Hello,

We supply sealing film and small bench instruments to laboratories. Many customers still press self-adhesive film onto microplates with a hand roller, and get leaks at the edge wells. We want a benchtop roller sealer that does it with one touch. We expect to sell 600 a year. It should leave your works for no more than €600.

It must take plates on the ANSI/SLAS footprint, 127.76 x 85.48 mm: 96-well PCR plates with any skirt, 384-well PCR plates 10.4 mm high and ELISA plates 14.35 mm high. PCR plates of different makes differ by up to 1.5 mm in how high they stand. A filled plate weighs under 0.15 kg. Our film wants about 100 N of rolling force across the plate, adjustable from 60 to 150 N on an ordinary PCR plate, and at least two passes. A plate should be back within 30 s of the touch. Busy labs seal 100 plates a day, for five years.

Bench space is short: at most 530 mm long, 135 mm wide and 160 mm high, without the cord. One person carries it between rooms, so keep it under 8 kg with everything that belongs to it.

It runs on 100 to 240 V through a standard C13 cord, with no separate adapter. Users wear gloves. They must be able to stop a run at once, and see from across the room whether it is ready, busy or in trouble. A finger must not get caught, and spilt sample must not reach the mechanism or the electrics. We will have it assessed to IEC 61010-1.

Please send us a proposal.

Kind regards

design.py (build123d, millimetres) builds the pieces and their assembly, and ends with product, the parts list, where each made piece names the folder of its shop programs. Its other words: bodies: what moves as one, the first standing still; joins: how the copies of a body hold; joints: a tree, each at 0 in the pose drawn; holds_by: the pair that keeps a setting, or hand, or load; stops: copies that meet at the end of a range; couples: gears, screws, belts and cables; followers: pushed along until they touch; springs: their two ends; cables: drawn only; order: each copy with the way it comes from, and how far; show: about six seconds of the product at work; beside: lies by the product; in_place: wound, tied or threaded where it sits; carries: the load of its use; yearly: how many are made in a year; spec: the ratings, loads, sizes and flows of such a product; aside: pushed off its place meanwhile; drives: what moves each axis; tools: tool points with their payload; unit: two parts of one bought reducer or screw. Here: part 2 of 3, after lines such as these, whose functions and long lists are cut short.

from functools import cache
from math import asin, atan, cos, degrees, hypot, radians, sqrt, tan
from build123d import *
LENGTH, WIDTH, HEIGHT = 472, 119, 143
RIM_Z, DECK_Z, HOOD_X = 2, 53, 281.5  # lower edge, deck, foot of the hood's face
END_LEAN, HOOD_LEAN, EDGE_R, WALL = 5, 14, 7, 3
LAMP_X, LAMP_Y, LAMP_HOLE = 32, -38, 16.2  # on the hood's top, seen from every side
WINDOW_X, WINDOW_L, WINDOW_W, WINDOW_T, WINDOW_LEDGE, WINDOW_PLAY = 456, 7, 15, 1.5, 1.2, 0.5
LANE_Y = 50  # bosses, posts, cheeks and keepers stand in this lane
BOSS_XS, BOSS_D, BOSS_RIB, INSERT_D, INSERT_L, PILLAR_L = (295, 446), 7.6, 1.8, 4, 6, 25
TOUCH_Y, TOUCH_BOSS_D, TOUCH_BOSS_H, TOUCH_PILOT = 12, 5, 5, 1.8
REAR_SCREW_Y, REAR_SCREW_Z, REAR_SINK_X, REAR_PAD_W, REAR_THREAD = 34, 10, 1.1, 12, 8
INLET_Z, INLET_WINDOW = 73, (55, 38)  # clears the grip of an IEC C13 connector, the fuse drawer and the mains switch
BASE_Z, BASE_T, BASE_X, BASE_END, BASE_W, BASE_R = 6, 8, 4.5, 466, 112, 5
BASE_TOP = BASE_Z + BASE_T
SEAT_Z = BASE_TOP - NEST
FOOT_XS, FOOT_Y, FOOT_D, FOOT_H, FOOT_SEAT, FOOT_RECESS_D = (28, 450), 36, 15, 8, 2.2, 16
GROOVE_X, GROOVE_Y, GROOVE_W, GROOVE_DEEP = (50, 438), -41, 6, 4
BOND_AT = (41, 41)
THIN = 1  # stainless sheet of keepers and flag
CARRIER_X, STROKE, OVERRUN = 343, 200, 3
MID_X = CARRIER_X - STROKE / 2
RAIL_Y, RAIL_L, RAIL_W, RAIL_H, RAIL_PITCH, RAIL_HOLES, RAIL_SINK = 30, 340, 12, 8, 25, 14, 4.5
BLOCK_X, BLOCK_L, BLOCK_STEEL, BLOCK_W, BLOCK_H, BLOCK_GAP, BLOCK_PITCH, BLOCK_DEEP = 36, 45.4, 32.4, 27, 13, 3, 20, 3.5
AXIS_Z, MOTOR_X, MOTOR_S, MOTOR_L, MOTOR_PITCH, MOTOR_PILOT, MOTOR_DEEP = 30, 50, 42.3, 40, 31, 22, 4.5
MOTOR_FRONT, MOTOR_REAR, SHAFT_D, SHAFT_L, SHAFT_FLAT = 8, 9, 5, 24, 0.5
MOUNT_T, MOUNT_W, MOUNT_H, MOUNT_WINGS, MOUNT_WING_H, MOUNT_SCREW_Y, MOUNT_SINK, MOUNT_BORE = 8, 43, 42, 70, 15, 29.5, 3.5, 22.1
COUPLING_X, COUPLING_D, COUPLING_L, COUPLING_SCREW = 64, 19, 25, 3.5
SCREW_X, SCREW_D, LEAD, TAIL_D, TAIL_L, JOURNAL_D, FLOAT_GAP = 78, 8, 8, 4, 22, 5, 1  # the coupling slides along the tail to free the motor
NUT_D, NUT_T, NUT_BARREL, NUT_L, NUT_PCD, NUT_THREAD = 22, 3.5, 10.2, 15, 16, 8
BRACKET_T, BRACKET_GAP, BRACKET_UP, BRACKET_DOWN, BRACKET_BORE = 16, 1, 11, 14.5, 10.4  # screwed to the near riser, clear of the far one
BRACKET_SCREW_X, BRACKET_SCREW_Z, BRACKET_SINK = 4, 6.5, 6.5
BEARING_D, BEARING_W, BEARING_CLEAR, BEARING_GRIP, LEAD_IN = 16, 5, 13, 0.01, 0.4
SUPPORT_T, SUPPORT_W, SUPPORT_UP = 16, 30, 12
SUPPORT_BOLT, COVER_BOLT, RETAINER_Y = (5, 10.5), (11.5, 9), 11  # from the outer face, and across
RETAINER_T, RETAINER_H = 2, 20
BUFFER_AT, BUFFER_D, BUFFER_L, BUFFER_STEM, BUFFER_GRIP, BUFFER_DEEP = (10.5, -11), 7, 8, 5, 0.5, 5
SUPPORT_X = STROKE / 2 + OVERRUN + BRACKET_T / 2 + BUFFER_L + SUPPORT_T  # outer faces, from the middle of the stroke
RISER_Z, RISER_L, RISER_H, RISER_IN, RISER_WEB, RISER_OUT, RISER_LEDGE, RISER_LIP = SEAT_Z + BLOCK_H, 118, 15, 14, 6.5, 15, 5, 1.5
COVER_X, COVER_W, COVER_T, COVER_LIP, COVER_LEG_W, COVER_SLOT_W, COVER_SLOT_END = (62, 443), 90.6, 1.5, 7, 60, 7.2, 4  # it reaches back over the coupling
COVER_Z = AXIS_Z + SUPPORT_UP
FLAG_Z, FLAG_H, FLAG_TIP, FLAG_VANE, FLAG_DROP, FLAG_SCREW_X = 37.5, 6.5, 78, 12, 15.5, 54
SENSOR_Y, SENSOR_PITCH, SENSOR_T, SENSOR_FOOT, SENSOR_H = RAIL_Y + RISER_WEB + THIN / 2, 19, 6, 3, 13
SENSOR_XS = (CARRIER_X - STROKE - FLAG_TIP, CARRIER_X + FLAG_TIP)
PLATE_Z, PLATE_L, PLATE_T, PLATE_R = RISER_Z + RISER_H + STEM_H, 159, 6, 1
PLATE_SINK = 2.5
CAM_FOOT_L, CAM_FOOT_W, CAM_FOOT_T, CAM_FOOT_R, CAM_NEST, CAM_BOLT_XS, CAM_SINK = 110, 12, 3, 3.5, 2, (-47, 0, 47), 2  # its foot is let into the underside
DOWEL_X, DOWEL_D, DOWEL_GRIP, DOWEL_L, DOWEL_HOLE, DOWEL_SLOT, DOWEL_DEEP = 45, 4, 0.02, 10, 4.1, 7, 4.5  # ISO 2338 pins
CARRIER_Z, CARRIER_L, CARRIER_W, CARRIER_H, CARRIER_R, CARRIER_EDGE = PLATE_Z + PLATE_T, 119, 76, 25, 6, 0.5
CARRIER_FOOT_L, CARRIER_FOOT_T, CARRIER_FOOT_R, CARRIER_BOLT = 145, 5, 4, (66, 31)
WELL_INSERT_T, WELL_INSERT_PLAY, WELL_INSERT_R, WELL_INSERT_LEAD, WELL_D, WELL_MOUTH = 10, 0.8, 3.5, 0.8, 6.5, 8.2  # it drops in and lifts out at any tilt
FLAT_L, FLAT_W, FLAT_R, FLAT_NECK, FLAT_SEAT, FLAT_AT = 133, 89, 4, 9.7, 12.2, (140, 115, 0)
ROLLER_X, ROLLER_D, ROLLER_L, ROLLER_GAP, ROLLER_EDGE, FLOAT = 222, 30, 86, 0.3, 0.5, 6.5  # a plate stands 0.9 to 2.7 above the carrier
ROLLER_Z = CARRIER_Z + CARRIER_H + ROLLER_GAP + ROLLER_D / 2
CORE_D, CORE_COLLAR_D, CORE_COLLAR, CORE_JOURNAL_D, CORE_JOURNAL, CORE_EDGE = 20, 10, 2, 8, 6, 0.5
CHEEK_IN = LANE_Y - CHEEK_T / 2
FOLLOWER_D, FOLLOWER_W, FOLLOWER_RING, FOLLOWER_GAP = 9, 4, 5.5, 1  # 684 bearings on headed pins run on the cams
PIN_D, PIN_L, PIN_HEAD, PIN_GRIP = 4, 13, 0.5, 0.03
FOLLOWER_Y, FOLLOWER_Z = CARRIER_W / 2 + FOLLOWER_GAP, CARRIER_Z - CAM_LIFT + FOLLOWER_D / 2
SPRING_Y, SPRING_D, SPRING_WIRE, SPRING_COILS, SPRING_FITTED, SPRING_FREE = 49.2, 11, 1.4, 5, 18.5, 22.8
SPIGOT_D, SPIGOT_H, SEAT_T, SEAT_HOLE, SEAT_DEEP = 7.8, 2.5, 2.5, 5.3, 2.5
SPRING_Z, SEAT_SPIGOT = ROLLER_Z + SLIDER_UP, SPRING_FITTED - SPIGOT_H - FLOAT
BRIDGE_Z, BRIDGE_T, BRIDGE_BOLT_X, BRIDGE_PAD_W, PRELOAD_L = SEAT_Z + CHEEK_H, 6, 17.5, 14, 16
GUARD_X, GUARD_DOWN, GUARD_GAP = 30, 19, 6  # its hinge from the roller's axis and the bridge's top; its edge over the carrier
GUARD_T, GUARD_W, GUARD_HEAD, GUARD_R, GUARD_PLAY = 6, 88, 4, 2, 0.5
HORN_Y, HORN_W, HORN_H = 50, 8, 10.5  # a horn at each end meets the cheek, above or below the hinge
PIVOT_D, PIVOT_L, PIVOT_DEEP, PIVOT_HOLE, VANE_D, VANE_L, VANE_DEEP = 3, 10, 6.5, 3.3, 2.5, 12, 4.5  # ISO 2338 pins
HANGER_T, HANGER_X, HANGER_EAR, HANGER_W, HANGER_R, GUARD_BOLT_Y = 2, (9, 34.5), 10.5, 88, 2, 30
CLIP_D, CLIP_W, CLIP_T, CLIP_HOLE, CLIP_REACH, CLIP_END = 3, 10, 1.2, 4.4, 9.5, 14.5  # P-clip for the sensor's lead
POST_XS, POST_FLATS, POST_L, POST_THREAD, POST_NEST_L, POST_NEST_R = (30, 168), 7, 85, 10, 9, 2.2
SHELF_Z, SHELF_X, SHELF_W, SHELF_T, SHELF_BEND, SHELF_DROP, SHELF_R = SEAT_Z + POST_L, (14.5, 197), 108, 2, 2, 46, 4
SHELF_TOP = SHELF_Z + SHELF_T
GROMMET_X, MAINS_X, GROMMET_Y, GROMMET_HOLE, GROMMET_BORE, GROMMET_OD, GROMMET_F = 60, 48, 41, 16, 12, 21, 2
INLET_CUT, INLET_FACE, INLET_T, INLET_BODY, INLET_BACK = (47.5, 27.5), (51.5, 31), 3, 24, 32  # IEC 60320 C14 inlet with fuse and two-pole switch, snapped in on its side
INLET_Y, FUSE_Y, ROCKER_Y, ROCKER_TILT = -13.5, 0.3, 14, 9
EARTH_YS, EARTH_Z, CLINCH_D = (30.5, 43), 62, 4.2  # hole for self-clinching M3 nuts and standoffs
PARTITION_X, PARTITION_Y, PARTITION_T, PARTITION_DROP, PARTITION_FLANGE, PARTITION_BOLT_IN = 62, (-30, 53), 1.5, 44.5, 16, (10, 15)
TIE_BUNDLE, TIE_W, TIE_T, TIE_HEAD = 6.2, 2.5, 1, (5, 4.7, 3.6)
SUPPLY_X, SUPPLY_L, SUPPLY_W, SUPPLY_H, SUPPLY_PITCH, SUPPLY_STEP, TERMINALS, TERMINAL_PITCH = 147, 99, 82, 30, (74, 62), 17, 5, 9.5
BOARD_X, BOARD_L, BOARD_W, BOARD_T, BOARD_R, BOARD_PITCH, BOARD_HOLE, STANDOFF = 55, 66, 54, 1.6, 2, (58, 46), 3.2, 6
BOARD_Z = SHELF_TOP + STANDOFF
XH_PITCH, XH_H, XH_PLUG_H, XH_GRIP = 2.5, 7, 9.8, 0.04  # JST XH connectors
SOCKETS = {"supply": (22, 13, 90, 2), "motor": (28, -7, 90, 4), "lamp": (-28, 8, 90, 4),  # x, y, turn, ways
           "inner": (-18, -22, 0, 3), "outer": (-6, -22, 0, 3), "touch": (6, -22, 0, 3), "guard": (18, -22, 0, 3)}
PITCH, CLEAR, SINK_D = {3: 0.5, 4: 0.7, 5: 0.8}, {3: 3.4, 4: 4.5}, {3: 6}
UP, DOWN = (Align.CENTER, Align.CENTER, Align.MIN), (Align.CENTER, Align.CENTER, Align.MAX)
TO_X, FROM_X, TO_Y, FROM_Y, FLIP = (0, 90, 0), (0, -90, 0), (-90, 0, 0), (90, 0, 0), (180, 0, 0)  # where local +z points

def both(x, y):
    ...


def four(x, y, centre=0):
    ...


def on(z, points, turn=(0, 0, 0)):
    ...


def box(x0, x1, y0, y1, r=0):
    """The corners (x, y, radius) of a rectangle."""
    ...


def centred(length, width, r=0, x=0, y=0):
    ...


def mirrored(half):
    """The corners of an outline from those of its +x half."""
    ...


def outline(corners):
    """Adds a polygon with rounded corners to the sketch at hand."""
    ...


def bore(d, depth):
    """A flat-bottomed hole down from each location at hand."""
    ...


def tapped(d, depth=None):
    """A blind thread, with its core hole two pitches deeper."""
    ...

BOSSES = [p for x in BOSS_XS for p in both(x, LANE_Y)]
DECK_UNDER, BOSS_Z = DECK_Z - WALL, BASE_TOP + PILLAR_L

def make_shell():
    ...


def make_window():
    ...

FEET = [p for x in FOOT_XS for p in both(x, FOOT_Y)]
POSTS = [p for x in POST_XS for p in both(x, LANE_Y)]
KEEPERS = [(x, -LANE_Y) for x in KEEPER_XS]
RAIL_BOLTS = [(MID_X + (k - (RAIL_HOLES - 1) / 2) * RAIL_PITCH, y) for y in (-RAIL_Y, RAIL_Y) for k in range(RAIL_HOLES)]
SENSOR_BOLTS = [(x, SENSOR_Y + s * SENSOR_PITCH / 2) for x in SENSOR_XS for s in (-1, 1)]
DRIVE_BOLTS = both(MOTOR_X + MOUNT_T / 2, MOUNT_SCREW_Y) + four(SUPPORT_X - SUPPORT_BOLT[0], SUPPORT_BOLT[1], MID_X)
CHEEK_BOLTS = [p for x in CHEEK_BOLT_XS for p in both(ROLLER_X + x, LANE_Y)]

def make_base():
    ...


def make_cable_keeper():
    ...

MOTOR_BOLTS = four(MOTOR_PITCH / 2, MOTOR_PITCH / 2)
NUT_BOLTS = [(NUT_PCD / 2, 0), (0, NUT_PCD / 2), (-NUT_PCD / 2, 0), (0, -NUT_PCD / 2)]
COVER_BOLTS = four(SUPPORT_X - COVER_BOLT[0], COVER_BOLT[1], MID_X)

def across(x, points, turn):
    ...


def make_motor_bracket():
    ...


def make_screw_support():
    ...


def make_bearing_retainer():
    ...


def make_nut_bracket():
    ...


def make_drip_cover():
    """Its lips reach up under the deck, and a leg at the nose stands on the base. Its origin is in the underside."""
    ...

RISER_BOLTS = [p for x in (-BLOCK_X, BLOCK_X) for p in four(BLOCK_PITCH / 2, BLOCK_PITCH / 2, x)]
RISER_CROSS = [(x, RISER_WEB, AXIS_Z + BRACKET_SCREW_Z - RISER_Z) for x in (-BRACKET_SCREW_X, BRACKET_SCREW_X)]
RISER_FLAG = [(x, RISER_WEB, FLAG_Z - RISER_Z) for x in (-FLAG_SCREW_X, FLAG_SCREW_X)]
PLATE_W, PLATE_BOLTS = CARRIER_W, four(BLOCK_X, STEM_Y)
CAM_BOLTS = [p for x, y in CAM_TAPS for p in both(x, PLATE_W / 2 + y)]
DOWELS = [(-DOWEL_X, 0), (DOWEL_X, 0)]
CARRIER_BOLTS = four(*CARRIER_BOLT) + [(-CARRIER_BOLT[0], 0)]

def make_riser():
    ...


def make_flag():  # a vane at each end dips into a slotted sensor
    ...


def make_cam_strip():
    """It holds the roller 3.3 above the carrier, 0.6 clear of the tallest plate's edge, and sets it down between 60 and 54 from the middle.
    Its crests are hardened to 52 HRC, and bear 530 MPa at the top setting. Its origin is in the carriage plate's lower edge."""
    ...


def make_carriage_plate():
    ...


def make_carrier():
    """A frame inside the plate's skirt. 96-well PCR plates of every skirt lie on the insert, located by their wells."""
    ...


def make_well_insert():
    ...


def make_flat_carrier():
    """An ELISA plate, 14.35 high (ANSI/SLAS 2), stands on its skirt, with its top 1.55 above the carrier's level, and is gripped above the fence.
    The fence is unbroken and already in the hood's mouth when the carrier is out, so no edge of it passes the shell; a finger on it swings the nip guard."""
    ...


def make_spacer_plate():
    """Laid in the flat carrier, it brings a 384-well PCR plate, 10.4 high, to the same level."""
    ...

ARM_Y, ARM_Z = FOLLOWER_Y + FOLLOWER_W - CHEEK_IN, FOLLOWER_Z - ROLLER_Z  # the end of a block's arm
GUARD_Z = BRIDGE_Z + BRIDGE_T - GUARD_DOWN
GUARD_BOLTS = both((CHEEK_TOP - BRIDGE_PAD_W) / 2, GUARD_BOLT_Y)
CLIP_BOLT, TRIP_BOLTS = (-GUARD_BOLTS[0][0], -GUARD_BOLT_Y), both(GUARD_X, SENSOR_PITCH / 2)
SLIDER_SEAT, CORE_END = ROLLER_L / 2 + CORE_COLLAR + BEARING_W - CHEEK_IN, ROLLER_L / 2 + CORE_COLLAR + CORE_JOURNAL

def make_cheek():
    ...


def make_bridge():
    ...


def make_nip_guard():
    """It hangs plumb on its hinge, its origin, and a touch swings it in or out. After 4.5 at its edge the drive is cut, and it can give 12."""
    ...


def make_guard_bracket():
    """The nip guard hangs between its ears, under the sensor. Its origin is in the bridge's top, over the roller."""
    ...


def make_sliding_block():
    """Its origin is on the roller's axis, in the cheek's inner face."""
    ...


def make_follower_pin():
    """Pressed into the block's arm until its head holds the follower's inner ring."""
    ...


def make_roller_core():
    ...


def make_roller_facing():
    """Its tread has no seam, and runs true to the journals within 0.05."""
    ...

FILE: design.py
def make_spring():
    """8.8 N/mm. The pair gives 76 N at rest, 97 N on a plate 1.5 above the carrier and 129 N on the cams; the screws set 60 to 150 N on the plate."""
    with BuildPart() as spring:
        Cylinder(SPRING_D / 2, SPRING_FITTED, align=UP)
        Cylinder(SPRING_D / 2 - SPRING_WIRE, SPRING_FITTED, align=UP, mode=Mode.SUBTRACT)
    return spring.part


def make_spring_seat():
    """Its spigot guides the spring, and meets the block's at the end of the float."""
    with BuildPart() as seat:
        Cylinder(SPIGOT_D / 2, SEAT_SPIGOT, align=DOWN)
        chamfer(seat.edges().group_by(Axis.Z)[0], LEAD_IN)
        Cylinder(SPRING_D / 2, SEAT_T, align=UP)
        with Locations((0, 0, SEAT_T)):
            bore(SEAT_HOLE, SEAT_DEEP)
    return seat.part


# ---------------------------------------------------------------- shelf and board
SUPPLY_BOLTS = four(SUPPLY_PITCH[0] / 2, SUPPLY_PITCH[1] / 2, SUPPLY_X)
BOARD_BOLTS = four(BOARD_PITCH[0] / 2, BOARD_PITCH[1] / 2, BOARD_X)
GROMMETS = [(GROMMET_X, -GROMMET_Y), (MAINS_X, GROMMET_Y)]  # low voltage, mains
PARTITION_BOLTS = [(PARTITION_X + PARTITION_BOLT_IN[0], y) for y in (PARTITION_Y[0] + PARTITION_BOLT_IN[1], PARTITION_Y[1] - PARTITION_BOLT_IN[1])]


def make_post():
    with BuildPart() as post:
        with BuildSketch():
            RegularPolygon(POST_FLATS / 2, 6, major_radius=False)
        extrude(amount=POST_L)
        with BuildSketch(Plane.XZ):  # the corners are turned off at both ends
            Polygon((0, 0), (POST_FLATS / 2 - 0.1, 0), (POST_FLATS / 2 + 0.9, 1), (POST_FLATS / 2 + 0.9, POST_L - 1), (POST_FLATS / 2 - 0.1, POST_L), (0, POST_L), align=None)
        revolve(axis=Axis.Z, mode=Mode.INTERSECT)
        with Locations(Location((0, 0, POST_L)), Location((0, 0, 0), FLIP)):
            tapped(4, POST_THREAD)
    return post.part


def make_shelf():
    """Its origin is in the underside; the rear flange is bent down and carries the inlet."""
    x0, x1 = SHELF_X
    with BuildPart() as shelf:
        with BuildSketch(Plane.XZ):
            outline([(x0, -SHELF_DROP, 0), (x0 + SHELF_T, -SHELF_DROP, 0), (x0 + SHELF_T, 0, SHELF_BEND), (x1, 0, 0), (x1, SHELF_T, 0), (x0, SHELF_T, SHELF_BEND + SHELF_T)])
        extrude(amount=SHELF_W / 2, both=True)
        fillet(shelf.edges().filter_by(Axis.Z).group_by(Axis.X)[-1] + shelf.edges().filter_by(Axis.X).group_by(Axis.Z)[0], SHELF_R)
        for d, holes in ((CLEAR[4], POSTS), (CLEAR[3], SUPPLY_BOLTS), (CLINCH_D, BOARD_BOLTS + PARTITION_BOLTS), (GROMMET_HOLE, GROMMETS)):
            with Locations(*on(SHELF_T, holes)):
                bore(d, SHELF_T)
        with BuildSketch(Plane.YZ.offset(x0).shift_origin((x0, 0, -SHELF_Z))):
            outline(centred(*INLET_CUT, 2, y=INLET_Z))
            with Locations(*[(y, EARTH_Z) for y in EARTH_YS]):
                Circle(4 / 2)
        extrude(amount=SHELF_T, mode=Mode.SUBTRACT)
    return shelf.part


def make_partition():
    """It shuts the mains bay off from the carrier's tunnel. Its origin is in the shelf's underside."""
    t, x = PARTITION_T, PARTITION_X
    with BuildPart() as partition:
        with BuildSketch(Plane.XZ.offset(-PARTITION_Y[1])):
            outline([(x, 0, 2 * t), (x, -PARTITION_DROP, 0), (x + t, -PARTITION_DROP, 0), (x + t, -t, t), (x + PARTITION_FLANGE, -t, 0), (x + PARTITION_FLANGE, 0, 0)])
        extrude(amount=PARTITION_Y[1] - PARTITION_Y[0])
        with Locations(*on(0, PARTITION_BOLTS)):
            bore(CLEAR[3], t)
    return partition.part


def make_control_board():
    with BuildPart() as board:
        with BuildSketch():
            RectangleRounded(BOARD_L, BOARD_W, BOARD_R)
            with GridLocations(*BOARD_PITCH, 2, 2):
                Circle(BOARD_HOLE / 2, mode=Mode.SUBTRACT)
        extrude(amount=BOARD_T)
    return board.part


# ---------------------------------------------------------------- standard parts
KEY = {3: 2.5, 4: 3}  # hexagon keys of ISO 4762 screws; button, countersunk and set screws take smaller ones
SMALL_KEY = {3: 2, 4: 2.5, 5: 2.5}
FLATS, NUT_H = {4: 7, 5: 8}, 3.2


def hex_socket(key, depth):
    with BuildPart() as socket:
        with BuildSketch():
            RegularPolygon(key / 2, 6, major_radius=False)
        extrude(amount=-depth)
    return socket.part


@cache
def make_cap_screw(d, length):
    with BuildPart() as screw:
        Cylinder({3: 5.5, 4: 7}[d] / 2, d, align=UP)
        Cylinder(d / 2, length, align=DOWN)
        with Locations((0, 0, d)):
            add(hex_socket(KEY[d], 0.55 * d), mode=Mode.SUBTRACT)
    return screw.part


@cache
def make_button_screw(d, length):
    with BuildPart() as screw:
        Cone(0.95 * d, 0.55 * d, 0.55 * d, align=UP)
        Cylinder(d / 2, length, align=DOWN)
        with Locations((0, 0, 0.55 * d)):
            add(hex_socket(SMALL_KEY[d], 0.35 * d), mode=Mode.SUBTRACT)
    return screw.part


@cache
def make_pan_screw(d, length):
    head, high = {2.2: (4.2, 1.8), 3: (5.6, 2.4), 4: (8, 3.1)}[d]
    with BuildPart() as screw:
        Cylinder(head / 2, high, align=UP)
        fillet(screw.edges().group_by(Axis.Z)[-1], 0.6 * high)
        Cylinder(d / 2, length, align=DOWN)
        with Locations((0, 0, high)):  # cross recess
            Box(head / 2, d / 5, high / 2, align=DOWN, mode=Mode.SUBTRACT)
            Box(d / 5, head / 2, high / 2, align=DOWN, mode=Mode.SUBTRACT)
    return screw.part


@cache
def make_countersunk_screw(d, length):
    with BuildPart() as screw:
        Cone(d / 2, 1.12 * d, 0.62 * d, align=DOWN)
        Cylinder(d / 2, length, align=DOWN)
        add(hex_socket(SMALL_KEY[d], 0.4 * d), mode=Mode.SUBTRACT)
    return screw.part


@cache
def make_set_screw(d, length):
    with BuildPart() as screw:
        Cylinder(d / 2, length, align=DOWN)
        chamfer(screw.edges().group_by(Axis.Z)[0], 0.12 * d)
        add(hex_socket(d / 2, d / 2), mode=Mode.SUBTRACT)
    return screw.part


@cache
def make_nut(d, high, collar=0):
    with BuildPart() as nut:
        with BuildSketch():
            RegularPolygon(FLATS[d] / 2, 6, major_radius=False)
        extrude(amount=high)
        Cone(FLATS[d] / 2, FLATS[d] / 2 + high, high, align=UP, mode=Mode.INTERSECT)
        if collar:
            Cylinder(FLATS[d] / 2 - 0.3, high + collar, align=UP)
        Cylinder(d / 2, high + collar, align=UP, mode=Mode.SUBTRACT)
    return nut.part


@cache
def make_ring(outside, inside, high):
    """A washer or a bearing's ring."""
    with BuildPart() as ring:
        Cylinder(outside / 2, high, align=UP)
        Cylinder(inside / 2, high, align=UP, mode=Mode.SUBTRACT)
    return ring.part


def make_shell_insert():
    with BuildPart() as insert:
        Cylinder(INSERT_D / 2, INSERT_L, align=DOWN)
        bore(3, INSERT_L)
    return insert.part


@cache
def make_pin(d, length):
    with BuildPart() as pin:
        Cylinder(d / 2, length, align=UP)
        chamfer(pin.edges().group_by(Axis.Z)[-1], 0.1 * d)
    return pin.part


# ---------------------------------------------------------------- bought units
SHOULDER = MID_X - SUPPORT_X + BEARING_W - SCREW_X  # along the lead screw, from its tail
SCREW_L = MID_X + SUPPORT_X + FLOAT_GAP - SCREW_X
GRUB_L = 5
GRUBS = [(COUPLING_SCREW, SHAFT_D / 2 - SHAFT_FLAT), (COUPLING_L - COUPLING_SCREW, TAIL_D / 2 - SHAFT_FLAT)]  # along the coupling, height of the flat
LAMP_D, LAMP_BEZEL, LAMP_RIM, LAMP_BARREL = 16, 18, 1.5, 20
LENS_D, LENS_T, LENS_STEM, LENS_L = 16.5, 1, 13, 8
TOUCH_Z, TOUCH_T, TOUCH_PLUG = DECK_UNDER - TOUCH_BOSS_H, 1.6, 8
LUG_T, LUG_L, WASHER_T, LOCK_T = 0.75, 17, 0.8, 0.9
STUD_L, PILLAR_THREAD = 6, 8
SUPPLY_SCREW_IN, SMALL_WASHER = 2, 0.5  # a screw may go no deeper than 2 into the supply; the washers keep it short of that
SUPPLY_EDGE, TERMINAL_W = SUPPLY_L / 2 - SUPPLY_STEP, TERMINALS * TERMINAL_PITCH + 1.5  # where the case ends and the terminals begin
TERMINAL_Y = 3 + TERMINALS * TERMINAL_PITCH / 2 - SUPPLY_W / 2


def rail_section(play):
    w, h = RAIL_W / 2 + play, RAIL_H
    return mirrored([(w, -play, 0), (w, 0.45 * h, 0), (w - 1, 0.58 * h, 0), (w - 1, 0.68 * h, 0), (w, 0.8 * h, 0), (w, 0.95 * h + play, 0), (w - 0.4, h + play, 0)])


def make_rail():
    with BuildPart() as rail:
        with BuildSketch(Plane.YZ):
            outline(rail_section(0))
        extrude(amount=RAIL_L / 2, both=True)
        with Locations((0, 0, RAIL_H)):
            with GridLocations(RAIL_PITCH, 0, RAIL_HOLES, 1):
                CounterBoreHole(3.5 / 2, SINK_D[3] / 2, RAIL_SINK)
    return rail.part


def make_rail_block():
    with BuildPart() as block:
        with Locations((0, 0, BLOCK_GAP)):
            Box(BLOCK_STEEL, BLOCK_W, BLOCK_H - BLOCK_GAP, align=UP)
            Box(BLOCK_L, BLOCK_W - 0.8, BLOCK_H - BLOCK_GAP - 0.5, align=UP)  # end caps with their wipers
        with BuildSketch(Plane.YZ):
            outline(rail_section(0.1))
        extrude(amount=BLOCK_L, both=True, mode=Mode.SUBTRACT)
        with Locations(*on(BLOCK_H, four(BLOCK_PITCH / 2, BLOCK_PITCH / 2))):
            bore(3, BLOCK_DEEP)
    return block.part


def motor_slice(top, tall):
    with BuildPart() as piece:
        with Locations((0, 0, top)):
            Box(MOTOR_S, MOTOR_S, tall, align=DOWN)
        chamfer(piece.edges().filter_by(Axis.Z), 4.5)
    return piece.part


def make_motor_case():
    with BuildPart() as case:
        add(motor_slice(0, MOTOR_FRONT))
        add(motor_slice(MOTOR_REAR - MOTOR_L, MOTOR_REAR))
        Cylinder(MOTOR_PILOT / 2, 2, align=UP)
        with Locations((0, 0, 2)):
            bore(SHAFT_D + 0.2, MOTOR_FRONT + 1)
        with Locations(*on(0, MOTOR_BOLTS)):
            bore(3, MOTOR_DEEP)
        with Locations((0, -MOTOR_S / 2, MOTOR_REAR / 2 - MOTOR_L)):  # lead outlet
            Box(10, 6, 6)
    return case.part


def make_motor_stator():
    return motor_slice(-MOTOR_FRONT, MOTOR_L - MOTOR_FRONT - MOTOR_REAR)


def make_motor_shaft():
    with BuildPart() as shaft:
        with Locations((0, 0, SHAFT_L)):
            Cylinder(SHAFT_D / 2, SHAFT_L + MOTOR_FRONT - 1.2, align=DOWN)
        chamfer(shaft.edges().group_by(Axis.Z)[-1], 0.3)
        with Locations((SHAFT_FLAT - SHAFT_D, 0, SHAFT_L)):
            Box(SHAFT_D, SHAFT_D, 15, align=DOWN, mode=Mode.SUBTRACT)
    return shaft.part


def make_coupling():
    with BuildPart() as coupling:
        Cylinder(COUPLING_D / 2, COUPLING_L, align=UP)
        Cylinder(TAIL_D / 2, COUPLING_L, align=UP, mode=Mode.SUBTRACT)
        Cylinder(SHAFT_D / 2, COUPLING_L / 2, align=UP, mode=Mode.SUBTRACT)
        with Locations(*[(0, 0, COUPLING_L / 2 + 2 * k) for k in range(-2, 2)]):  # the beam's slits
            add(make_ring(COUPLING_D, COUPLING_D - 6, 0.5), mode=Mode.SUBTRACT)
        with Locations(*[Location((0, 0, z), TO_X) for z, _ in GRUBS]):
            bore(3, COUPLING_D)
    return coupling.part


def make_lead_screw():
    with BuildPart() as screw:
        Cylinder(TAIL_D / 2, TAIL_L, align=UP)
        with Locations((0, 0, TAIL_L)):
            Cylinder(JOURNAL_D / 2, SCREW_L - TAIL_L, align=UP)
        ends = screw.edges().filter_by(GeomType.CIRCLE).group_by(Axis.Z)
        chamfer(ends[0] + ends[-1], LEAD_IN)
        with Locations((0, 0, SHOULDER)):
            Cylinder(SCREW_D / 2, 2 * (SUPPORT_X - BEARING_W) - FLOAT_GAP, align=UP)
        with Locations((SHAFT_FLAT - TAIL_D, 0, 0)):
            Box(TAIL_D, TAIL_D, COUPLING_L / 2, align=UP, mode=Mode.SUBTRACT)
    return screw.part


def make_screw_nut():
    with BuildPart() as nut:
        Cylinder(NUT_D / 2, NUT_T, align=UP)
        with Locations((0, 0, NUT_T + 1.5)):
            Cylinder(NUT_BARREL / 2, NUT_L, align=DOWN)
            bore(SCREW_D, NUT_L)
        with Locations(*on(NUT_T, NUT_BOLTS)):
            bore(3.5, NUT_T)
    return nut.part


def make_buffer():
    with BuildPart() as buffer:
        Cylinder(BUFFER_D / 2, BUFFER_L, align=UP)
        chamfer(buffer.edges().group_by(Axis.Z)[-1], 1)
        Cylinder((BUFFER_STEM + BUFFER_GRIP) / 2, BUFFER_DEEP - 0.5, align=DOWN)
    return buffer.part


def make_foot():
    with BuildPart() as foot:
        Cone(FOOT_D / 2 - 1.25, FOOT_D / 2, FOOT_H, align=DOWN)
        fillet(foot.edges().group_by(Axis.Z)[0], 1)
        bore(3.3, FOOT_H)
        with Locations((0, 0, -FOOT_SEAT)):
            bore(6.8, FOOT_H)
            add(make_ring(8.4, 3.3, 1), mode=Mode.SUBTRACT)  # the washer, moulded in
    return foot.part


def make_slot_sensor():
    with BuildPart() as sensor:
        Box(SENSOR_T, SENSOR_PITCH + SENSOR_T, SENSOR_FOOT, align=UP)
        Box(SENSOR_T, 13, SENSOR_H, align=UP)
        with Locations((0, 0, SENSOR_H)):
            Box(SENSOR_T, 5, 7, align=DOWN, mode=Mode.SUBTRACT)
        with Locations(*on(SENSOR_FOOT, both(0, SENSOR_PITCH / 2))):
            bore(3.2, SENSOR_FOOT)
    return sensor.part


def make_touch_module():
    with BuildPart() as module:
        Box(12, 2 * TOUCH_Y + 8, TOUCH_T, align=DOWN)
        Box(5.8, 10.2, TOUCH_BOSS_H - 0.3, align=UP)  # emitter and receiver
        with Locations((0, 0, -TOUCH_T)):
            Box(5.8, 9.9, TOUCH_PLUG, align=DOWN)  # keyed three-way socket with its plug
        with Locations(*on(0, both(0, TOUCH_Y))):
            bore(2.5, TOUCH_T)
    return module.part


def make_lamp_bezel():
    with BuildPart() as bezel:
        Cylinder(LAMP_BEZEL / 2, LAMP_RIM, align=UP)
        chamfer(bezel.edges().group_by(Axis.Z)[-1], 0.4)
        Cylinder(LAMP_D / 2, LAMP_BARREL, align=DOWN)
        with Locations((0, 0, LAMP_RIM)):
            bore(LENS_D, LENS_T)
            bore(LENS_STEM, LENS_L)
    return bezel.part


def make_lamp_lens():
    """A domed diffuser, which stands above the bezel."""
    with BuildPart() as lens:
        with Locations((0, 0, LAMP_RIM)):
            Cylinder(LENS_D / 2, LENS_T, align=DOWN)
            Cylinder(LENS_STEM / 2, LENS_L, align=DOWN)
            Sphere(LENS_D / 2, align=UP, arc_size1=0)
    return lens.part


def make_lamp_nut():
    with BuildPart() as nut:
        with BuildSketch(Plane.XY.offset(-WALL)):
            RegularPolygon(19 / 2, 6, major_radius=False)
            Circle(LAMP_D / 2, mode=Mode.SUBTRACT)
        extrude(amount=-2.5)
    return nut.part


INLET_PINS = {"live": (-7, INLET_Y - 2), "neutral": (7, INLET_Y - 2), "earth": (0, INLET_Y + 2)}
INLET_TABS = {**INLET_PINS, **{f"{core} {way}": (x, ROCKER_Y + y) for core, x in (("live", -4), ("neutral", 4)) for way, y in (("in", -3.5), ("out", 3.5))}}


def make_inlet():
    side = INLET_CUT[1] / 2
    with BuildPart() as inlet:
        with BuildSketch():
            RectangleRounded(INLET_FACE[1], INLET_FACE[0], 2)
        extrude(amount=INLET_T)
        with BuildSketch():
            RectangleRounded(INLET_CUT[1] - 0.4, INLET_CUT[0] - 0.4, 2.3)
        extrude(amount=-INLET_BODY)
        with BuildSketch(Plane.XY.offset(INLET_T)):
            outline(mirrored([(12.3, INLET_Y - 8.3, 0), (12.3, INLET_Y + 3.3, 0), (7.3, INLET_Y + 8.3, 0)]))
        extrude(amount=-16.5, mode=Mode.SUBTRACT)
        with Locations(*on(-14, INLET_PINS.values())):
            Box(2, 4, 15.5, align=UP)
        with Locations(*on(-INLET_BACK, INLET_TABS.values())):
            Box(0.8, 4.8, INLET_BACK - INLET_BODY, align=UP)
        with Locations((0, ROCKER_Y, INLET_T)):  # the rocker's well
            Box(19.2, 13, 9, align=DOWN, mode=Mode.SUBTRACT)
        for s in (-1, 1):  # snaps that spring out behind the shelf's flange
            with BuildSketch(Plane.XZ):
                Polygon((s * (side - 0.5), -SHELF_T - 0.1), (s * (side + 1), -SHELF_T - 0.1), (s * (side - 0.5), -SHELF_T - 7), align=None)
            extrude(amount=4, both=True)
        with BuildSketch(Plane.XY.offset(INLET_T)):  # fuse drawer
            with Locations((0, FUSE_Y)):
                Rectangle(24, 8)
                Rectangle(23, 7, mode=Mode.SUBTRACT)
        extrude(amount=-1.5, mode=Mode.SUBTRACT)
    return inlet.part


def make_mains_switch():
    """The inlet's rocker."""
    with BuildPart() as rocker:
        with BuildSketch(Plane.XZ):
            Polygon((-8.8, 3.2), (0, 1.8), (8.8, 3.2), (8.2, -3), (-8.2, -3), align=None)
        extrude(amount=6.3, both=True)
    return rocker.part


def make_supply():
    """Its terminals, at +x, are live, neutral, earth, -V and +V."""
    with BuildPart() as supply:
        with Locations((-SUPPLY_STEP / 2, 0, 0)):
            Box(SUPPLY_L - SUPPLY_STEP, SUPPLY_W, SUPPLY_H, align=UP)
        Box(SUPPLY_L, SUPPLY_W, 1.5, align=UP)
        with Locations((SUPPLY_EDGE + SUPPLY_STEP / 2 - 1, TERMINAL_Y, 0)):
            Box(SUPPLY_STEP - 2, TERMINAL_W, SUPPLY_H - 13, align=UP)
            with GridLocations(0, TERMINAL_PITCH, 1, TERMINALS + 1):
                Box(SUPPLY_STEP - 2, 1.5, SUPPLY_H - 5, align=UP)
        with Locations((SUPPLY_EDGE + SUPPLY_STEP / 2, TERMINAL_Y, SUPPLY_H - 10.5)):  # terminal screws
            with GridLocations(0, TERMINAL_PITCH, 1, TERMINALS):
                Cylinder(0.35 * TERMINAL_PITCH, 2.5, align=DOWN)
                Box(0.6 * TERMINAL_PITCH, 1, 1.6, mode=Mode.SUBTRACT)
        with Locations(Location((SUPPLY_EDGE, SUPPLY_W / 2 - 5, SUPPLY_H / 2), TO_X)):  # trims the output voltage
            Cylinder(2.5, 4, align=UP)
        with Locations((-SUPPLY_STEP / 2, 0, SUPPLY_H)):
            with GridLocations(8, 8, 8, 8):
                bore(5, 1)
        with Locations(*on(0, four(SUPPLY_PITCH[0] / 2, SUPPLY_PITCH[1] / 2), FLIP)):
            bore(3, SUPPLY_SCREW_IN)
    return supply.part


def make_terminal_cover():
    with BuildPart() as cover:
        with Locations((SUPPLY_L / 2, TERMINAL_Y, SUPPLY_H - 0.5)):
            Box(SUPPLY_STEP - 0.3, TERMINAL_W, 1.2, align=(Align.MAX, Align.CENTER, Align.MAX))
            Box(1.2, TERMINAL_W, 7, align=(Align.MAX, Align.CENTER, Align.MAX))
    return cover.part


def make_earth_lug():
    with BuildPart() as lug:
        Cylinder(4, LUG_T, align=UP)
        Box(7.5, 2.8, LUG_T, align=(Align.MIN, Align.CENTER, Align.MIN))
        with Locations(Location((7, 0, 1.65), TO_X)):
            Cylinder(2.15, LUG_L - 7, align=UP)
        Cylinder(4.3 / 2, LUG_T, align=UP, mode=Mode.SUBTRACT)
    return lug.part


def make_cable_tie():
    with BuildPart() as tie:
        with Locations((0, (TIE_BUNDLE + TIE_T + TIE_HEAD[2]) / 2, 0)):
            Box(TIE_HEAD[0], TIE_HEAD[2], TIE_HEAD[1])
        Cylinder(TIE_BUNDLE / 2 + TIE_T, TIE_W)
        Hole(TIE_BUNDLE / 2)
    return tie.part


def make_cable_clip():
    """Drawn closed. Its origin is under the screw, and the lead runs along x."""
    with BuildPart() as clip:
        with BuildSketch(Plane.YZ):
            with Locations((-CLIP_REACH, CLIP_D / 2 + CLIP_T)):
                Circle(CLIP_D / 2 + CLIP_T)
            outline(box(-CLIP_REACH, CLIP_END - CLIP_REACH, 0, 2 * CLIP_T))
            with Locations((-CLIP_REACH, CLIP_D / 2 + CLIP_T)):
                Circle(CLIP_D / 2, mode=Mode.SUBTRACT)
        extrude(amount=CLIP_W / 2, both=True)
        Hole(CLIP_HOLE / 2)
    return clip.part


def make_shell_pillar():
    with BuildPart() as pillar:
        with BuildSketch():
            RegularPolygon(5.5 / 2, 6, major_radius=False)
        extrude(amount=PILLAR_L)
        Cylinder(3 / 2, STUD_L, align=DOWN)
        with Locations((0, 0, PILLAR_L)):
            bore(3, PILLAR_THREAD)
    return pillar.part


def make_clinch_nut():
    with BuildPart() as nut:
        Cylinder(6.3 / 2, 1.5, align=UP)
        Cylinder(CLINCH_D / 2, 0.9, align=DOWN)
        Hole(3 / 2)
    return nut.part


def make_grommet():
    with BuildPart() as grommet:
        with Locations((0, 0, GROMMET_F / 2), (0, 0, -SHELF_T - GROMMET_F / 2)):
            Cylinder(GROMMET_OD / 2, GROMMET_F)
        fillet(grommet.edges().filter_by(GeomType.CIRCLE), 0.4 * GROMMET_F)
        Cylinder(GROMMET_HOLE / 2, SHELF_T, align=DOWN)
        Hole(GROMMET_BORE / 2)
        rims = grommet.edges().filter_by(GeomType.CIRCLE).filter_by(lambda e: abs(e.radius - GROMMET_BORE / 2) < 0.01).sort_by(Axis.Z)
        fillet([rims[0], rims[-1]], 0.2 * GROMMET_F)
    return grommet.part


def xh_body(ways, grip=0):
    """The keyed section of an XH plug."""
    span = (ways - 1) * XH_PITCH
    with BuildSketch() as section:
        with Locations((0, -0.5)):
            Rectangle(span + 3.3 + grip, 4.1 + grip)
        with Locations((-span / 2, 1.9), (span / 2, 1.9)):
            Rectangle(1, 1)
    return section.sketch


@cache
def make_socket(ways):
    with BuildPart() as socket:
        with Locations((0, -0.5)):
            Box((ways - 1) * XH_PITCH + 4.9, 5.8, XH_H, align=UP)
        with BuildSketch(Plane.XY.offset(2)):
            add(xh_body(ways))
        extrude(amount=XH_H, mode=Mode.SUBTRACT)
    return socket.part


@cache
def make_plug(ways):
    with BuildPart() as plug:
        with BuildSketch(Plane.XY.offset(2)):
            add(xh_body(ways, XH_GRIP))
        extrude(amount=XH_PLUG_H - 2)
    return plug.part


# ---------------------------------------------------------------- places
DRIVE = Location((0, 0, AXIS_Z))
CARRIAGE = Location((CARRIER_X, 0, 0))
ROLLER = Location((ROLLER_X, 0, ROLLER_Z))
LAMP = Location((LAMP_X, LAMP_Y, HEIGHT))
BRIDGE_TOP = Location((ROLLER_X, 0, BRIDGE_Z + BRIDGE_T))
GUARD = Location((ROLLER_X + GUARD_X, 0, GUARD_Z))
CLIP = BRIDGE_TOP * Pos(*CLIP_BOLT)
INLET = Plane(origin=(SHELF_X[0], 0, INLET_Z), x_dir=(0, 0, 1), z_dir=(-1, 0, 0)).location
ROCKER = INLET * Location((0, ROCKER_Y, INLET_T - 1), (0, ROCKER_TILT, 0))  # switched on
SUPPLY = Location((SUPPLY_X, 0, SHELF_TOP), (0, 0, 180))
EARTHS = [Location((SHELF_X[0], y, EARTH_Z), TO_X) for y in EARTH_YS]  # the inlet's earth alone; the bonds to supply and base
SIDES = [Rot(0, 0, 180), Rot(0, 0, 0)]  # near, far
SUPPORTS = [Pos(MID_X, 0, AXIS_Z) * turn * Pos(-SUPPORT_X, 0, 0) for turn in reversed(SIDES)]  # rear, nose
RISERS = [CARRIAGE * turn * Pos(0, RAIL_Y, RISER_Z) for turn in SIDES]
SLIDERS = [ROLLER * turn * Pos(0, CHEEK_IN, 0) for turn in SIDES]
FOLLOWERS = [ROLLER * turn * Location((0, FOLLOWER_Y, ARM_Z), TO_Y) for turn in SIDES]

SOCKET = {name: Location((BOARD_X + x, y, BOARD_Z + BOARD_T), (0, 0, turn)) for name, (x, y, turn, _) in SOCKETS.items()}
SENSOR_SOCKETS = [SOCKET[name] for name in ("inner", "outer", "touch", "guard")]
LUGS = SHELF_T + NUT_H  # along an earth stud
STACKS = [stud * Pos(0, 0, LUGS + rings * LUG_T) for rings, stud in enumerate(EARTHS, 1)]
INLET_TIE, SUPPLY_TIE = (56, 29, INLET_Z), (89.5, 28.5, 118.5)
BOND = Location((*BOND_AT, BASE_TOP + WASHER_T), (0, 0, 180))


def at_all(places, piece):
    return [place * piece for place in places]


if __name__ == "__main__":
    assembly = Compound(children=[
        Pos(0, 0, BASE_Z) * make_base(),  # Base-1
        *at_all(on(FOOT_H, FEET), make_foot()),  # Foot
        *at_all(on(FOOT_H - FOOT_SEAT, FEET), make_ring(8.4, 3.3, 1)),  # Foot washer
        *at_all(on(FOOT_H - FOOT_SEAT, FEET, FLIP), make_pan_screw(3, 8)),  # Foot screw
        *at_all(on(SEAT_Z, both(MID_X, RAIL_Y)), make_rail()),  # Rail
        *at_all(on(SEAT_Z + RAIL_H - RAIL_SINK, RAIL_BOLTS), make_cap_screw(3, 10)),  # Rail screw
        *at_all(on(SEAT_Z, four(BLOCK_X, RAIL_Y, CARRIER_X)), make_rail_block()),  # Rail block
        *at_all(on(BASE_TOP, KEEPERS), make_cable_keeper()),  # Cable keeper
        *at_all(on(BASE_TOP + THIN, KEEPERS), make_button_screw(3, 6)),  # Keeper screw
        *at_all(on(BASE_TOP, [(x, SENSOR_Y) for x in SENSOR_XS]), make_slot_sensor()),  # Slot sensor
        *at_all(on(BASE_TOP + SENSOR_FOOT, SENSOR_BOLTS), make_cap_screw(3, 8)),  # Sensor screw

        DRIVE * Pos(MOTOR_X, 0, 0) * make_motor_bracket(),  # Motor bracket-1
        DRIVE * Location((MOTOR_X, 0, 0), TO_X) * make_motor_case(),  # Motor case-1
        DRIVE * Location((MOTOR_X, 0, 0), TO_X) * make_motor_stator(),  # Motor stator-1
        DRIVE * Location((MOTOR_X, 0, 0), TO_X) * make_motor_shaft(),  # Motor shaft-1
        *at_all([DRIVE * p for p in across(MOTOR_X + MOUNT_T - MOUNT_SINK, MOTOR_BOLTS, TO_X)], make_cap_screw(3, 8)),  # Motor screw
        DRIVE * Location((COUPLING_X, 0, 0), TO_X) * make_coupling(),  # Coupling-1
        *at_all([DRIVE * Pos(COUPLING_X + x, 0, flat + GRUB_L) for x, flat in GRUBS], make_set_screw(3, GRUB_L)),  # Coupling screw
        DRIVE * Location((SCREW_X, 0, 0), TO_X) * make_lead_screw(),  # Lead screw-1
        SUPPORTS[0] * Rot(*FROM_X) * make_nut(5, 4.7, 1.5),  # Screw locknut-1
        *at_all(SUPPORTS, make_screw_support()),  # Screw support
        *at_all([s * Rot(*TO_X) for s in SUPPORTS], make_ring(BEARING_D, 9.1, BEARING_W)),  # Screw bearing outer
        *at_all([s * Rot(*TO_X) for s in SUPPORTS], make_ring(8.5, JOURNAL_D, BEARING_W)),  # Screw bearing inner
        *at_all([s * Rot(*FROM_X) for s in SUPPORTS], make_bearing_retainer()),  # Bearing retainer
        *at_all([s * p for s in SUPPORTS for p in on(0, both(-RETAINER_T, RETAINER_Y), FROM_X)], make_button_screw(3, 8)),  # Retainer screw
        *at_all([s * Location((SUPPORT_T, *BUFFER_AT), TO_X) for s in SUPPORTS], make_buffer()),  # Buffer
        *at_all(on(BASE_Z, DRIVE_BOLTS, FLIP), make_cap_screw(4, 14)),  # Drive screw
        Pos(0, 0, COVER_Z) * make_drip_cover(),  # Drip cover-1
        *at_all(on(COVER_Z + COVER_T, COVER_BOLTS), make_button_screw(3, 6)),  # Cover screw

        CARRIAGE * DRIVE * make_nut_bracket(),  # Nut bracket-1
        CARRIAGE * DRIVE * Location((BRACKET_T / 2, 0, 0), TO_X) * make_screw_nut(),  # Screw nut-1
        *at_all([CARRIAGE * DRIVE * p for p in across(BRACKET_T / 2 + NUT_T, NUT_BOLTS, TO_X)], make_cap_screw(3, 10)),  # Nut screw
        *at_all(RISERS, make_riser()),  # Riser
        *at_all([r * p for r in RISERS for p in on(RISER_LEDGE, RISER_BOLTS)], make_cap_screw(3, 8)),  # Riser screw
        *at_all([RISERS[0] * Location((x, y - BRACKET_SINK, z), TO_Y) for x, y, z in RISER_CROSS], make_cap_screw(3, 20)),  # Bracket screw
        CARRIAGE * Location((0, RAIL_Y + RISER_WEB + THIN, FLAG_Z), FROM_Y) * make_flag(),  # Flag-1
        *at_all([RISERS[1] * Location((x, y + THIN, z), TO_Y) for x, y, z in RISER_FLAG], make_button_screw(3, 6)),  # Flag screw
        CARRIAGE * Pos(0, 0, PLATE_Z) * make_carriage_plate(),  # Carriage plate-1
        *at_all([CARRIAGE * turn * Pos(0, PLATE_W / 2, PLATE_Z) for turn in SIDES], make_cam_strip()),  # Cam strip
        *at_all([CARRIAGE * p for p in on(CARRIER_Z - CAM_SINK, CAM_BOLTS)], make_button_screw(3, 5)),  # Cam screw
        *at_all([CARRIAGE * p for p in on(PLATE_Z, DOWELS)], make_pin(DOWEL_D, DOWEL_L)),  # Dowel
        *at_all([CARRIAGE * p for p in on(CARRIER_Z - PLATE_SINK, PLATE_BOLTS)], make_button_screw(3, 8)),  # Plate screw
        CARRIAGE * Pos(0, 0, CARRIER_Z) * make_carrier(),  # Carrier-1
        *at_all([CARRIAGE * p for p in on(CARRIER_Z + CARRIER_FOOT_T, CARRIER_BOLTS)], make_pan_screw(4, 10)),  # Carrier screw
        CARRIAGE * Pos(0, 0, CARRIER_Z + CARRIER_H - WELL_INSERT_T) * make_well_insert(),  # Well insert-1
        Pos(FLAT_AT) * make_flat_carrier(),  # Flat carrier-1
        Pos(FLAT_AT) * Pos(0, 0, FLAT_SEAT) * make_spacer_plate(),  # Spacer plate-1

        ROLLER * Rot(*TO_Y) * make_roller_core(),  # Roller core-1
        ROLLER * Rot(*TO_Y) * make_roller_facing(),  # Roller facing-1
        *at_all(SLIDERS, make_sliding_block()),  # Sliding block
        *at_all([s * Location((0, SLIDER_SEAT, 0), FROM_Y) for s in SLIDERS], make_ring(BEARING_D, 11.1, BEARING_W)),  # Roller bearing outer
        *at_all([s * Location((0, SLIDER_SEAT, 0), FROM_Y) for s in SLIDERS], make_ring(10.6, CORE_JOURNAL_D, BEARING_W)),  # Roller bearing inner
        *at_all(FOLLOWERS, make_follower_pin()),  # Follower pin
        *at_all(FOLLOWERS, make_ring(FOLLOWER_D, FOLLOWER_RING + 0.3, FOLLOWER_W)),  # Follower bearing outer
        *at_all(FOLLOWERS, make_ring(FOLLOWER_RING, PIN_D, FOLLOWER_W)),  # Follower bearing inner
        *at_all([Pos(ROLLER_X, 0, SEAT_Z) * turn * Pos(0, LANE_Y, 0) for turn in SIDES], make_cheek()),  # Cheek
        *at_all(on(BASE_Z, CHEEK_BOLTS, FLIP), make_cap_screw(4, 14)),  # Cheek screw
        *at_all(on(SPRING_Z, both(ROLLER_X, SPRING_Y)), make_spring()),  # Spring
        *at_all(on(SPRING_Z + SPRING_FITTED, both(ROLLER_X, SPRING_Y)), make_spring_seat()),  # Spring seat
        Pos(ROLLER_X, 0, BRIDGE_Z) * make_bridge(),  # Bridge-1
        *at_all(on(BRIDGE_Z + BRIDGE_T, four(BRIDGE_BOLT_X, LANE_Y, ROLLER_X)), make_cap_screw(4, 12)),  # Bridge screw
        *at_all(on(SPRING_Z + SPRING_FITTED + SEAT_T - SEAT_DEEP + PRELOAD_L, both(ROLLER_X, SPRING_Y)), make_set_screw(5, PRELOAD_L)),  # Preload screw
        *at_all(on(BRIDGE_Z + BRIDGE_T, both(ROLLER_X, SPRING_Y)), make_nut(5, 2.5)),  # Preload nut
        BRIDGE_TOP * make_guard_bracket(),  # Guard bracket-1
        *at_all([BRIDGE_TOP * p for p in on(HANGER_T, GUARD_BOLTS)], make_button_screw(4, 8)),  # Guard screw
        GUARD * make_nip_guard(),  # Nip guard-1
        *at_all([GUARD * turn * Location((0, HORN_Y - PIVOT_DEEP + PIVOT_L, 0), FROM_Y) for turn in SIDES], make_pin(PIVOT_D, PIVOT_L)),  # Guard pivot
        GUARD * Location((0, 0, GUARD_HEAD - VANE_DEEP + VANE_L), FLIP) * make_pin(VANE_D, VANE_L),  # Guard vane-1
        BRIDGE_TOP * Location((GUARD_X, 0, 0), FLIP) * make_slot_sensor(),  # Slot sensor-3
        *at_all([BRIDGE_TOP * p for p in on(-SENSOR_FOOT, TRIP_BOLTS, FLIP)], make_cap_screw(3, 6)),  # Trip sensor screw
        CLIP * make_cable_clip(),  # Cable clip-1
        CLIP * Pos(0, 0, 2 * CLIP_T) * make_ring(9, 4.3, WASHER_T),  # Clip washer-1
        CLIP * Pos(0, 0, 2 * CLIP_T + WASHER_T) * make_button_screw(4, 8),  # Clip screw-1

        *at_all(on(SEAT_Z, POSTS), make_post()),  # Post
        *at_all(on(BASE_Z, POSTS, FLIP), make_cap_screw(4, 14)),  # Post screw
        Pos(0, 0, SHELF_Z) * make_shelf(),  # Shelf-1
        *at_all(on(SHELF_TOP, POSTS), make_cap_screw(4, 10)),  # Shelf screw
        *at_all(on(SHELF_TOP, GROMMETS), make_grommet()),  # Grommet
        Pos(0, 0, SHELF_Z) * make_partition(),  # Partition-1
        *at_all(on(SHELF_TOP, PARTITION_BOLTS), make_clinch_nut()),  # Partition nut
        *at_all(on(SHELF_Z - PARTITION_T, PARTITION_BOLTS, FLIP), make_button_screw(3, 6)),  # Partition screw
        *at_all([Location(INLET_TIE, TO_Y), Location(SUPPLY_TIE, TO_X)], make_cable_tie()),  # Cable tie
        INLET * make_inlet(),  # Inlet-1
        ROCKER * make_mains_switch(),  # Mains switch-1
        *at_all(EARTHS, make_pin(4, 15)),  # Earth stud
        *at_all([stud * Pos(0, 0, SHELF_T) for stud in EARTHS] + [stack * Pos(0, 0, LOCK_T) for stack in STACKS], make_nut(4, NUT_H)),  # Earth nut
        *at_all([*[stud * Pos(0, 0, LUGS) for stud in EARTHS], EARTHS[1] * Location((0, 0, LUGS + LUG_T), (0, 0, 180)), BOND], make_earth_lug()),  # Earth lug
        *at_all([*STACKS, BOND * Pos(0, 0, LUG_T)], make_ring(7.6, 4.1, LOCK_T)),  # Earth washer
        BOND * Pos(0, 0, -WASHER_T) * make_ring(9, 4.3, WASHER_T),  # Bond washer-1
        BOND * Pos(0, 0, LUG_T + LOCK_T) * make_pan_screw(4, 8),  # Bond screw-1
        SUPPLY * make_supply(),  # Supply-1
        SUPPLY * make_terminal_cover(),  # Terminal cover-1
        *at_all(on(SHELF_Z, SUPPLY_BOLTS, FLIP), make_ring(7, 3.2, SMALL_WASHER)),  # Supply washer
        *at_all(on(SHELF_Z - SMALL_WASHER, SUPPLY_BOLTS, FLIP), make_pan_screw(3, 4)),  # Supply screw
        *at_all(on(SHELF_Z, BOARD_BOLTS), make_ring(CLINCH_D, 3, SHELF_T + STANDOFF)),  # Standoff
        Pos(BOARD_X, 0, BOARD_Z) * make_control_board(),  # Control board-1
        *at_all(on(BOARD_Z + BOARD_T, BOARD_BOLTS), make_pan_screw(3, 6)),  # Board screw
        SOCKET["supply"] * make_socket(2),  # Supply socket-1
        SOCKET["motor"] * make_socket(4),  # Motor socket-1
        SOCKET["lamp"] * make_socket(4),  # Lamp socket-1
        *at_all(SENSOR_SOCKETS, make_socket(3)),  # Sensor socket
        SOCKET["supply"] * make_plug(2),  # Supply plug-1
        SOCKET["motor"] * make_plug(4),  # Motor plug-1
        SOCKET["lamp"] * make_plug(4),  # Lamp plug-1
        *at_all(SENSOR_SOCKETS, make_plug(3)),  # Sensor plug

        Pos(0, 0, 0) * make_shell(),  # Shell-1
        *at_all(on(BOSS_Z, BOSSES, FLIP), make_shell_insert()),  # Shell insert
        *at_all(on(BOSS_Z, BOSSES, FLIP), make_shell_pillar()),  # Shell pillar
        *at_all(on(BASE_Z, BOSSES, FLIP), make_ring(7, 3.2, SMALL_WASHER)),  # Shell washer
        *at_all(on(BASE_Z - SMALL_WASHER, BOSSES, FLIP), make_pan_screw(3, 14)),  # Shell screw
        *at_all(on(REAR_SCREW_Z, both(REAR_SINK_X, REAR_SCREW_Y), FROM_X), make_countersunk_screw(3, 10)),  # Rear screw
        Pos(WINDOW_X, 0, DECK_Z - WINDOW_T) * make_window(),  # Window-1
        Pos(WINDOW_X, 0, TOUCH_Z) * make_touch_module(),  # Touch module-1
        *at_all(on(TOUCH_Z - TOUCH_T, both(WINDOW_X, TOUCH_Y), FLIP), make_pan_screw(2.2, 6.5)),  # Touch screw
        LAMP * make_lamp_bezel(),  # Lamp bezel-1
        LAMP * make_lamp_lens(),  # Lamp lens-1
        LAMP * make_lamp_nut(),  # Lamp nut-1
    ])


# ---------------------------------------------------------------- product
ALUMINIUM, STAINLESS = "aluminium 6061-T6", "stainless steel 304"
RAIL_SET = "profile rail and carriage miniature 12, long, 340 long, two carriages, 3.72 kN"
MOTOR = "two-phase stepper motor NEMA 17, 40 long, flatted 5 mm shaft, 0.42 N m, 1.7 A, with four-core lead"
SCREW_SET = "lead screw Tr8 x 8, four starts, 301 long, machined ends, with flanged brass nut"
FOOT_UNIT = "tapered rubber equipment foot 15 x 8 with moulded-in washer, for M3"
SUPPLY_UNIT = "enclosed power supply 24 V 50 W, 2.2 A, 99 x 82 x 30"
INLET_UNIT = "IEC appliance inlet with switch and fuse, C14, 10 A, snap-in, 2 mm"
LAMP_UNIT = "panel indicator lamp 16 mm, domed lens, IP65 with its seal in the bezel, three-colour LED red yellow green, 24 V DC 0.4 W"
PX, NX, PY, NY, PZ, NZ = [1, 0, 0], [-1, 0, 0], [0, 1, 0], [0, -1, 0], [0, 0, 1], [0, 0, -1]


def made(name, material, finish, **more):
    return {name: {"folder": name.lower().replace(" ", "_"), "material": material, "finish": finish, **more}}


def unit(name, bought, material, finish, grams, **more):
    return {name: {"bought": bought, "material": material, "finish": finish, "grams": grams, **more}}


def thread(d, start, end, male=False, pitch=None):
    return {"male": male, "d": d, "pitch": pitch or PITCH[d], "from": list(start), "to": list(end)}


def copies(name, count, first=1):
    return [f"{name}-{k}" for k in range(first, first + count)]


def put(names, way=None, travel=30):
    return {"put": names if isinstance(names, list) else [names], **({"from": way, "travel": travel} if way else {})}


def cable(d, colour, *way):
    """No lead moves: all run on the frame, through (point, direction) pairs."""
    return {"d": d, "finish": f"{colour} plastic", "through": [["frame", list(point), list(heading)] for point, heading in way]}


def plug_top(name, offset=0):
    return tuple((SOCKET[name] * Pos(offset, -0.5, XH_PLUG_H)).position)


def terminal(k):
    return tuple((SUPPLY * Pos(SUPPLY_L / 2 - 5, TERMINAL_Y + (2 - k) * TERMINAL_PITCH, SUPPLY_H - 11.5)).position)


def beside(point, y=0, z=0):
    return point[0], point[1] + y, point[2] + z


def inlet_tab(name):
    return tuple((INLET * Pos(*INLET_TABS[name], -INLET_BACK)).position)


def link(core, colour):
    """A loop from the inlet's tab to the switch."""
    start, end = inlet_tab(core), inlet_tab(f"{core} in")
    return cable(3, colour, (start, PX), ((58, (start[1] + end[1]) / 2, (start[2] + end[2]) / 2), PY), (end, NX))


# Mains, 100-240 V, 0.4 A: C14 inlet with a T1A fuse in the live core -> two links -> its two-pole switch -> live and neutral, 0.75 mm2, each in a sleeve -> supply.
# They are tied together at both ends, so that a core that comes loose stays where it is, and run behind the partition.
# Earth, 0.75 mm2, one wire a ring: inlet -> first stud, alone under its nut; second stud -> supply, and -> earth screw in the base. A link earths the supply's -V.
# 24 V rail, 2.2 A, of which 0.7 A is drawn: supply -> J1 -> 2 A fuse and reverse diode -> stepper driver, lamp, sensors and regulator.
# 5 V rail, 0.02 A: 78M05 on the board -> microcontroller, stop latch and the driver's logic.
# Motor, 1.2 A a phase: TMC2226 chopper driver -> J2 -> four-core lead, 0.34 mm2. It has no brake and no encoder.
# The driver reports a jam on its DIAG pin. With the driver off, the carrier can be pushed by hand.
# Lamp, 24 V, 15 mA a colour: three low-side transistors -> J3 -> four-core lead, with a loop that lets the shell lift off before it is unplugged.
# Inner and outer slot sensors, 24 V, NPN: three-core leads -> J4, J5 -> inputs pulled up to 5 V.
# Touch module, 24 V, NPN, conducting while the window is clear: three-core lead, with a loop that lets the shell lift off -> J6 -> stop latch and an input.
# Nip guard's slot sensor, 24 V, NPN, conducting while the guard hangs free: three-core lead -> J7 -> stop latch and an input.
# Stop latch: a flip-flop that holds the driver's enable pin. A touch during a run, a swing of the guard, a pulled plug or a broken core
# cuts the motor's current, and it stays cut until the next touch or until the mains is switched on again. The microcontroller can only cut it too.
GROOVE_Z = BASE_TOP - GROOVE_DEEP + 1.4
SENSOR_LEAD = SENSOR_Y - (SENSOR_PITCH + SENSOR_T) / 2, BASE_TOP + 1.5
TRIP_LEAD = ROLLER_X + GUARD_X, -(SENSOR_PITCH + SENSOR_T) / 2, BRIDGE_Z + BRIDGE_T - 1.5
CLIP_LEAD = tuple((CLIP * Pos(0, -CLIP_REACH, CLIP_D / 2 + CLIP_T)).position)
LUG_X = SHELF_X[0] + LUGS + 1.65
LAMP_LOOP = [((BOARD_X - 15 * x, 3 + 15 * y, 123 + 1.6 * k), (y, x, 0)) for k, (x, y) in enumerate([(1, 0), (0, 1), (-1, 0), (0, -1)] * 2)]
TOUCH_LOOP = [((WINDOW_X - 1 + 8 * x, y, 25 - 1.2 * k), way) for k, (x, y, way) in enumerate([(-1, -28, NY), (0, -36, PX), (1, -28, PY), (1, 28, PY), (0, 36, NX), (-1, 28, NY), (-1, -30, NY)])]
CABLES = [
    link("live", "brown"), link("neutral", "blue"),
    cable(3, "brown", (inlet_tab("live out"), PX), (beside(INLET_TIE, z=-1.5), PY), ((52, 42, 84), (-0.3, 0.3, 1)), ((MAINS_X + 1.5, GROMMET_Y + 2, 97), PZ),
          ((MAINS_X + 1.5, GROMMET_Y + 2, 106), PZ), ((62, 41, 118.5), (1, -0.3, 0)), (beside(SUPPLY_TIE, y=1.5), PX), (terminal(4), PX)),
    cable(3, "blue", (inlet_tab("neutral out"), PX), (beside(INLET_TIE, z=1.5), PY), ((52, 38.5, 85), (-0.3, 0.3, 1)), ((MAINS_X + 1.5, GROMMET_Y - 1.5, 97), PZ),
          ((MAINS_X + 1.5, GROMMET_Y - 1.5, 106), PZ), ((62, 37.5, 118.5), (1, -0.3, 0)), (beside(SUPPLY_TIE, y=-1.5), PX), (terminal(3), PX)),
    cable(2.2, "#9bc400", (inlet_tab("earth"), PX), ((55, -20, 73.5), NY), ((52, -29, 83), (-0.4, 0, 1)), ((46, -19, 92), PY), ((41, 17, 92), PY), ((38, 28, 80), NZ), ((38, 30, 45), NZ),
          ((29.5, EARTH_YS[0], 36.5), NX), ((LUG_X, EARTH_YS[0], EARTH_Z - LUG_L), PZ)),
    cable(2.2, "#9bc400", ((LUG_X + LUG_T, EARTH_YS[1], EARTH_Z + LUG_L), PZ), ((30, 42, 87), PX), ((37, GROMMET_Y, 87), PX), ((MAINS_X - 2.5, GROMMET_Y, 96), PZ), ((MAINS_X - 2.5, GROMMET_Y, 112), PZ),
          ((57, 35, 124), (1, -0.4, 0)), ((92, terminal(2)[1], 120), PX), (terminal(2), PX)),
    cable(2.2, "#9bc400", ((LUG_X, EARTH_YS[1], EARTH_Z - LUG_L), NZ), ((14.5, 42, 26), NZ), ((BOND_AT[0] - LUG_L, BOND_AT[1], BASE_TOP + WASHER_T + 1.65), PX)),
    cable(2.2, "#9bc400", (terminal(1), NX), ((91.5, 2, 117), NX), ((84, 9.5, 117), PY), ((91.5, 17, 117), PX), (terminal(2), PX)),
    cable(1.6, "red", (terminal(0), NX), ((92, -4, 122), (-1, 0.3, 1)), ((83, 5, 127), (-1, 1, 0)), (plug_top("supply", -XH_PITCH / 2), NZ)),
    cable(1.6, "black", (terminal(1), NX), ((92, 6, 123), (-1, 0.3, 1)), ((84, 11, 127), (-1, 0.7, 0)), (plug_top("supply", XH_PITCH / 2), NZ)),
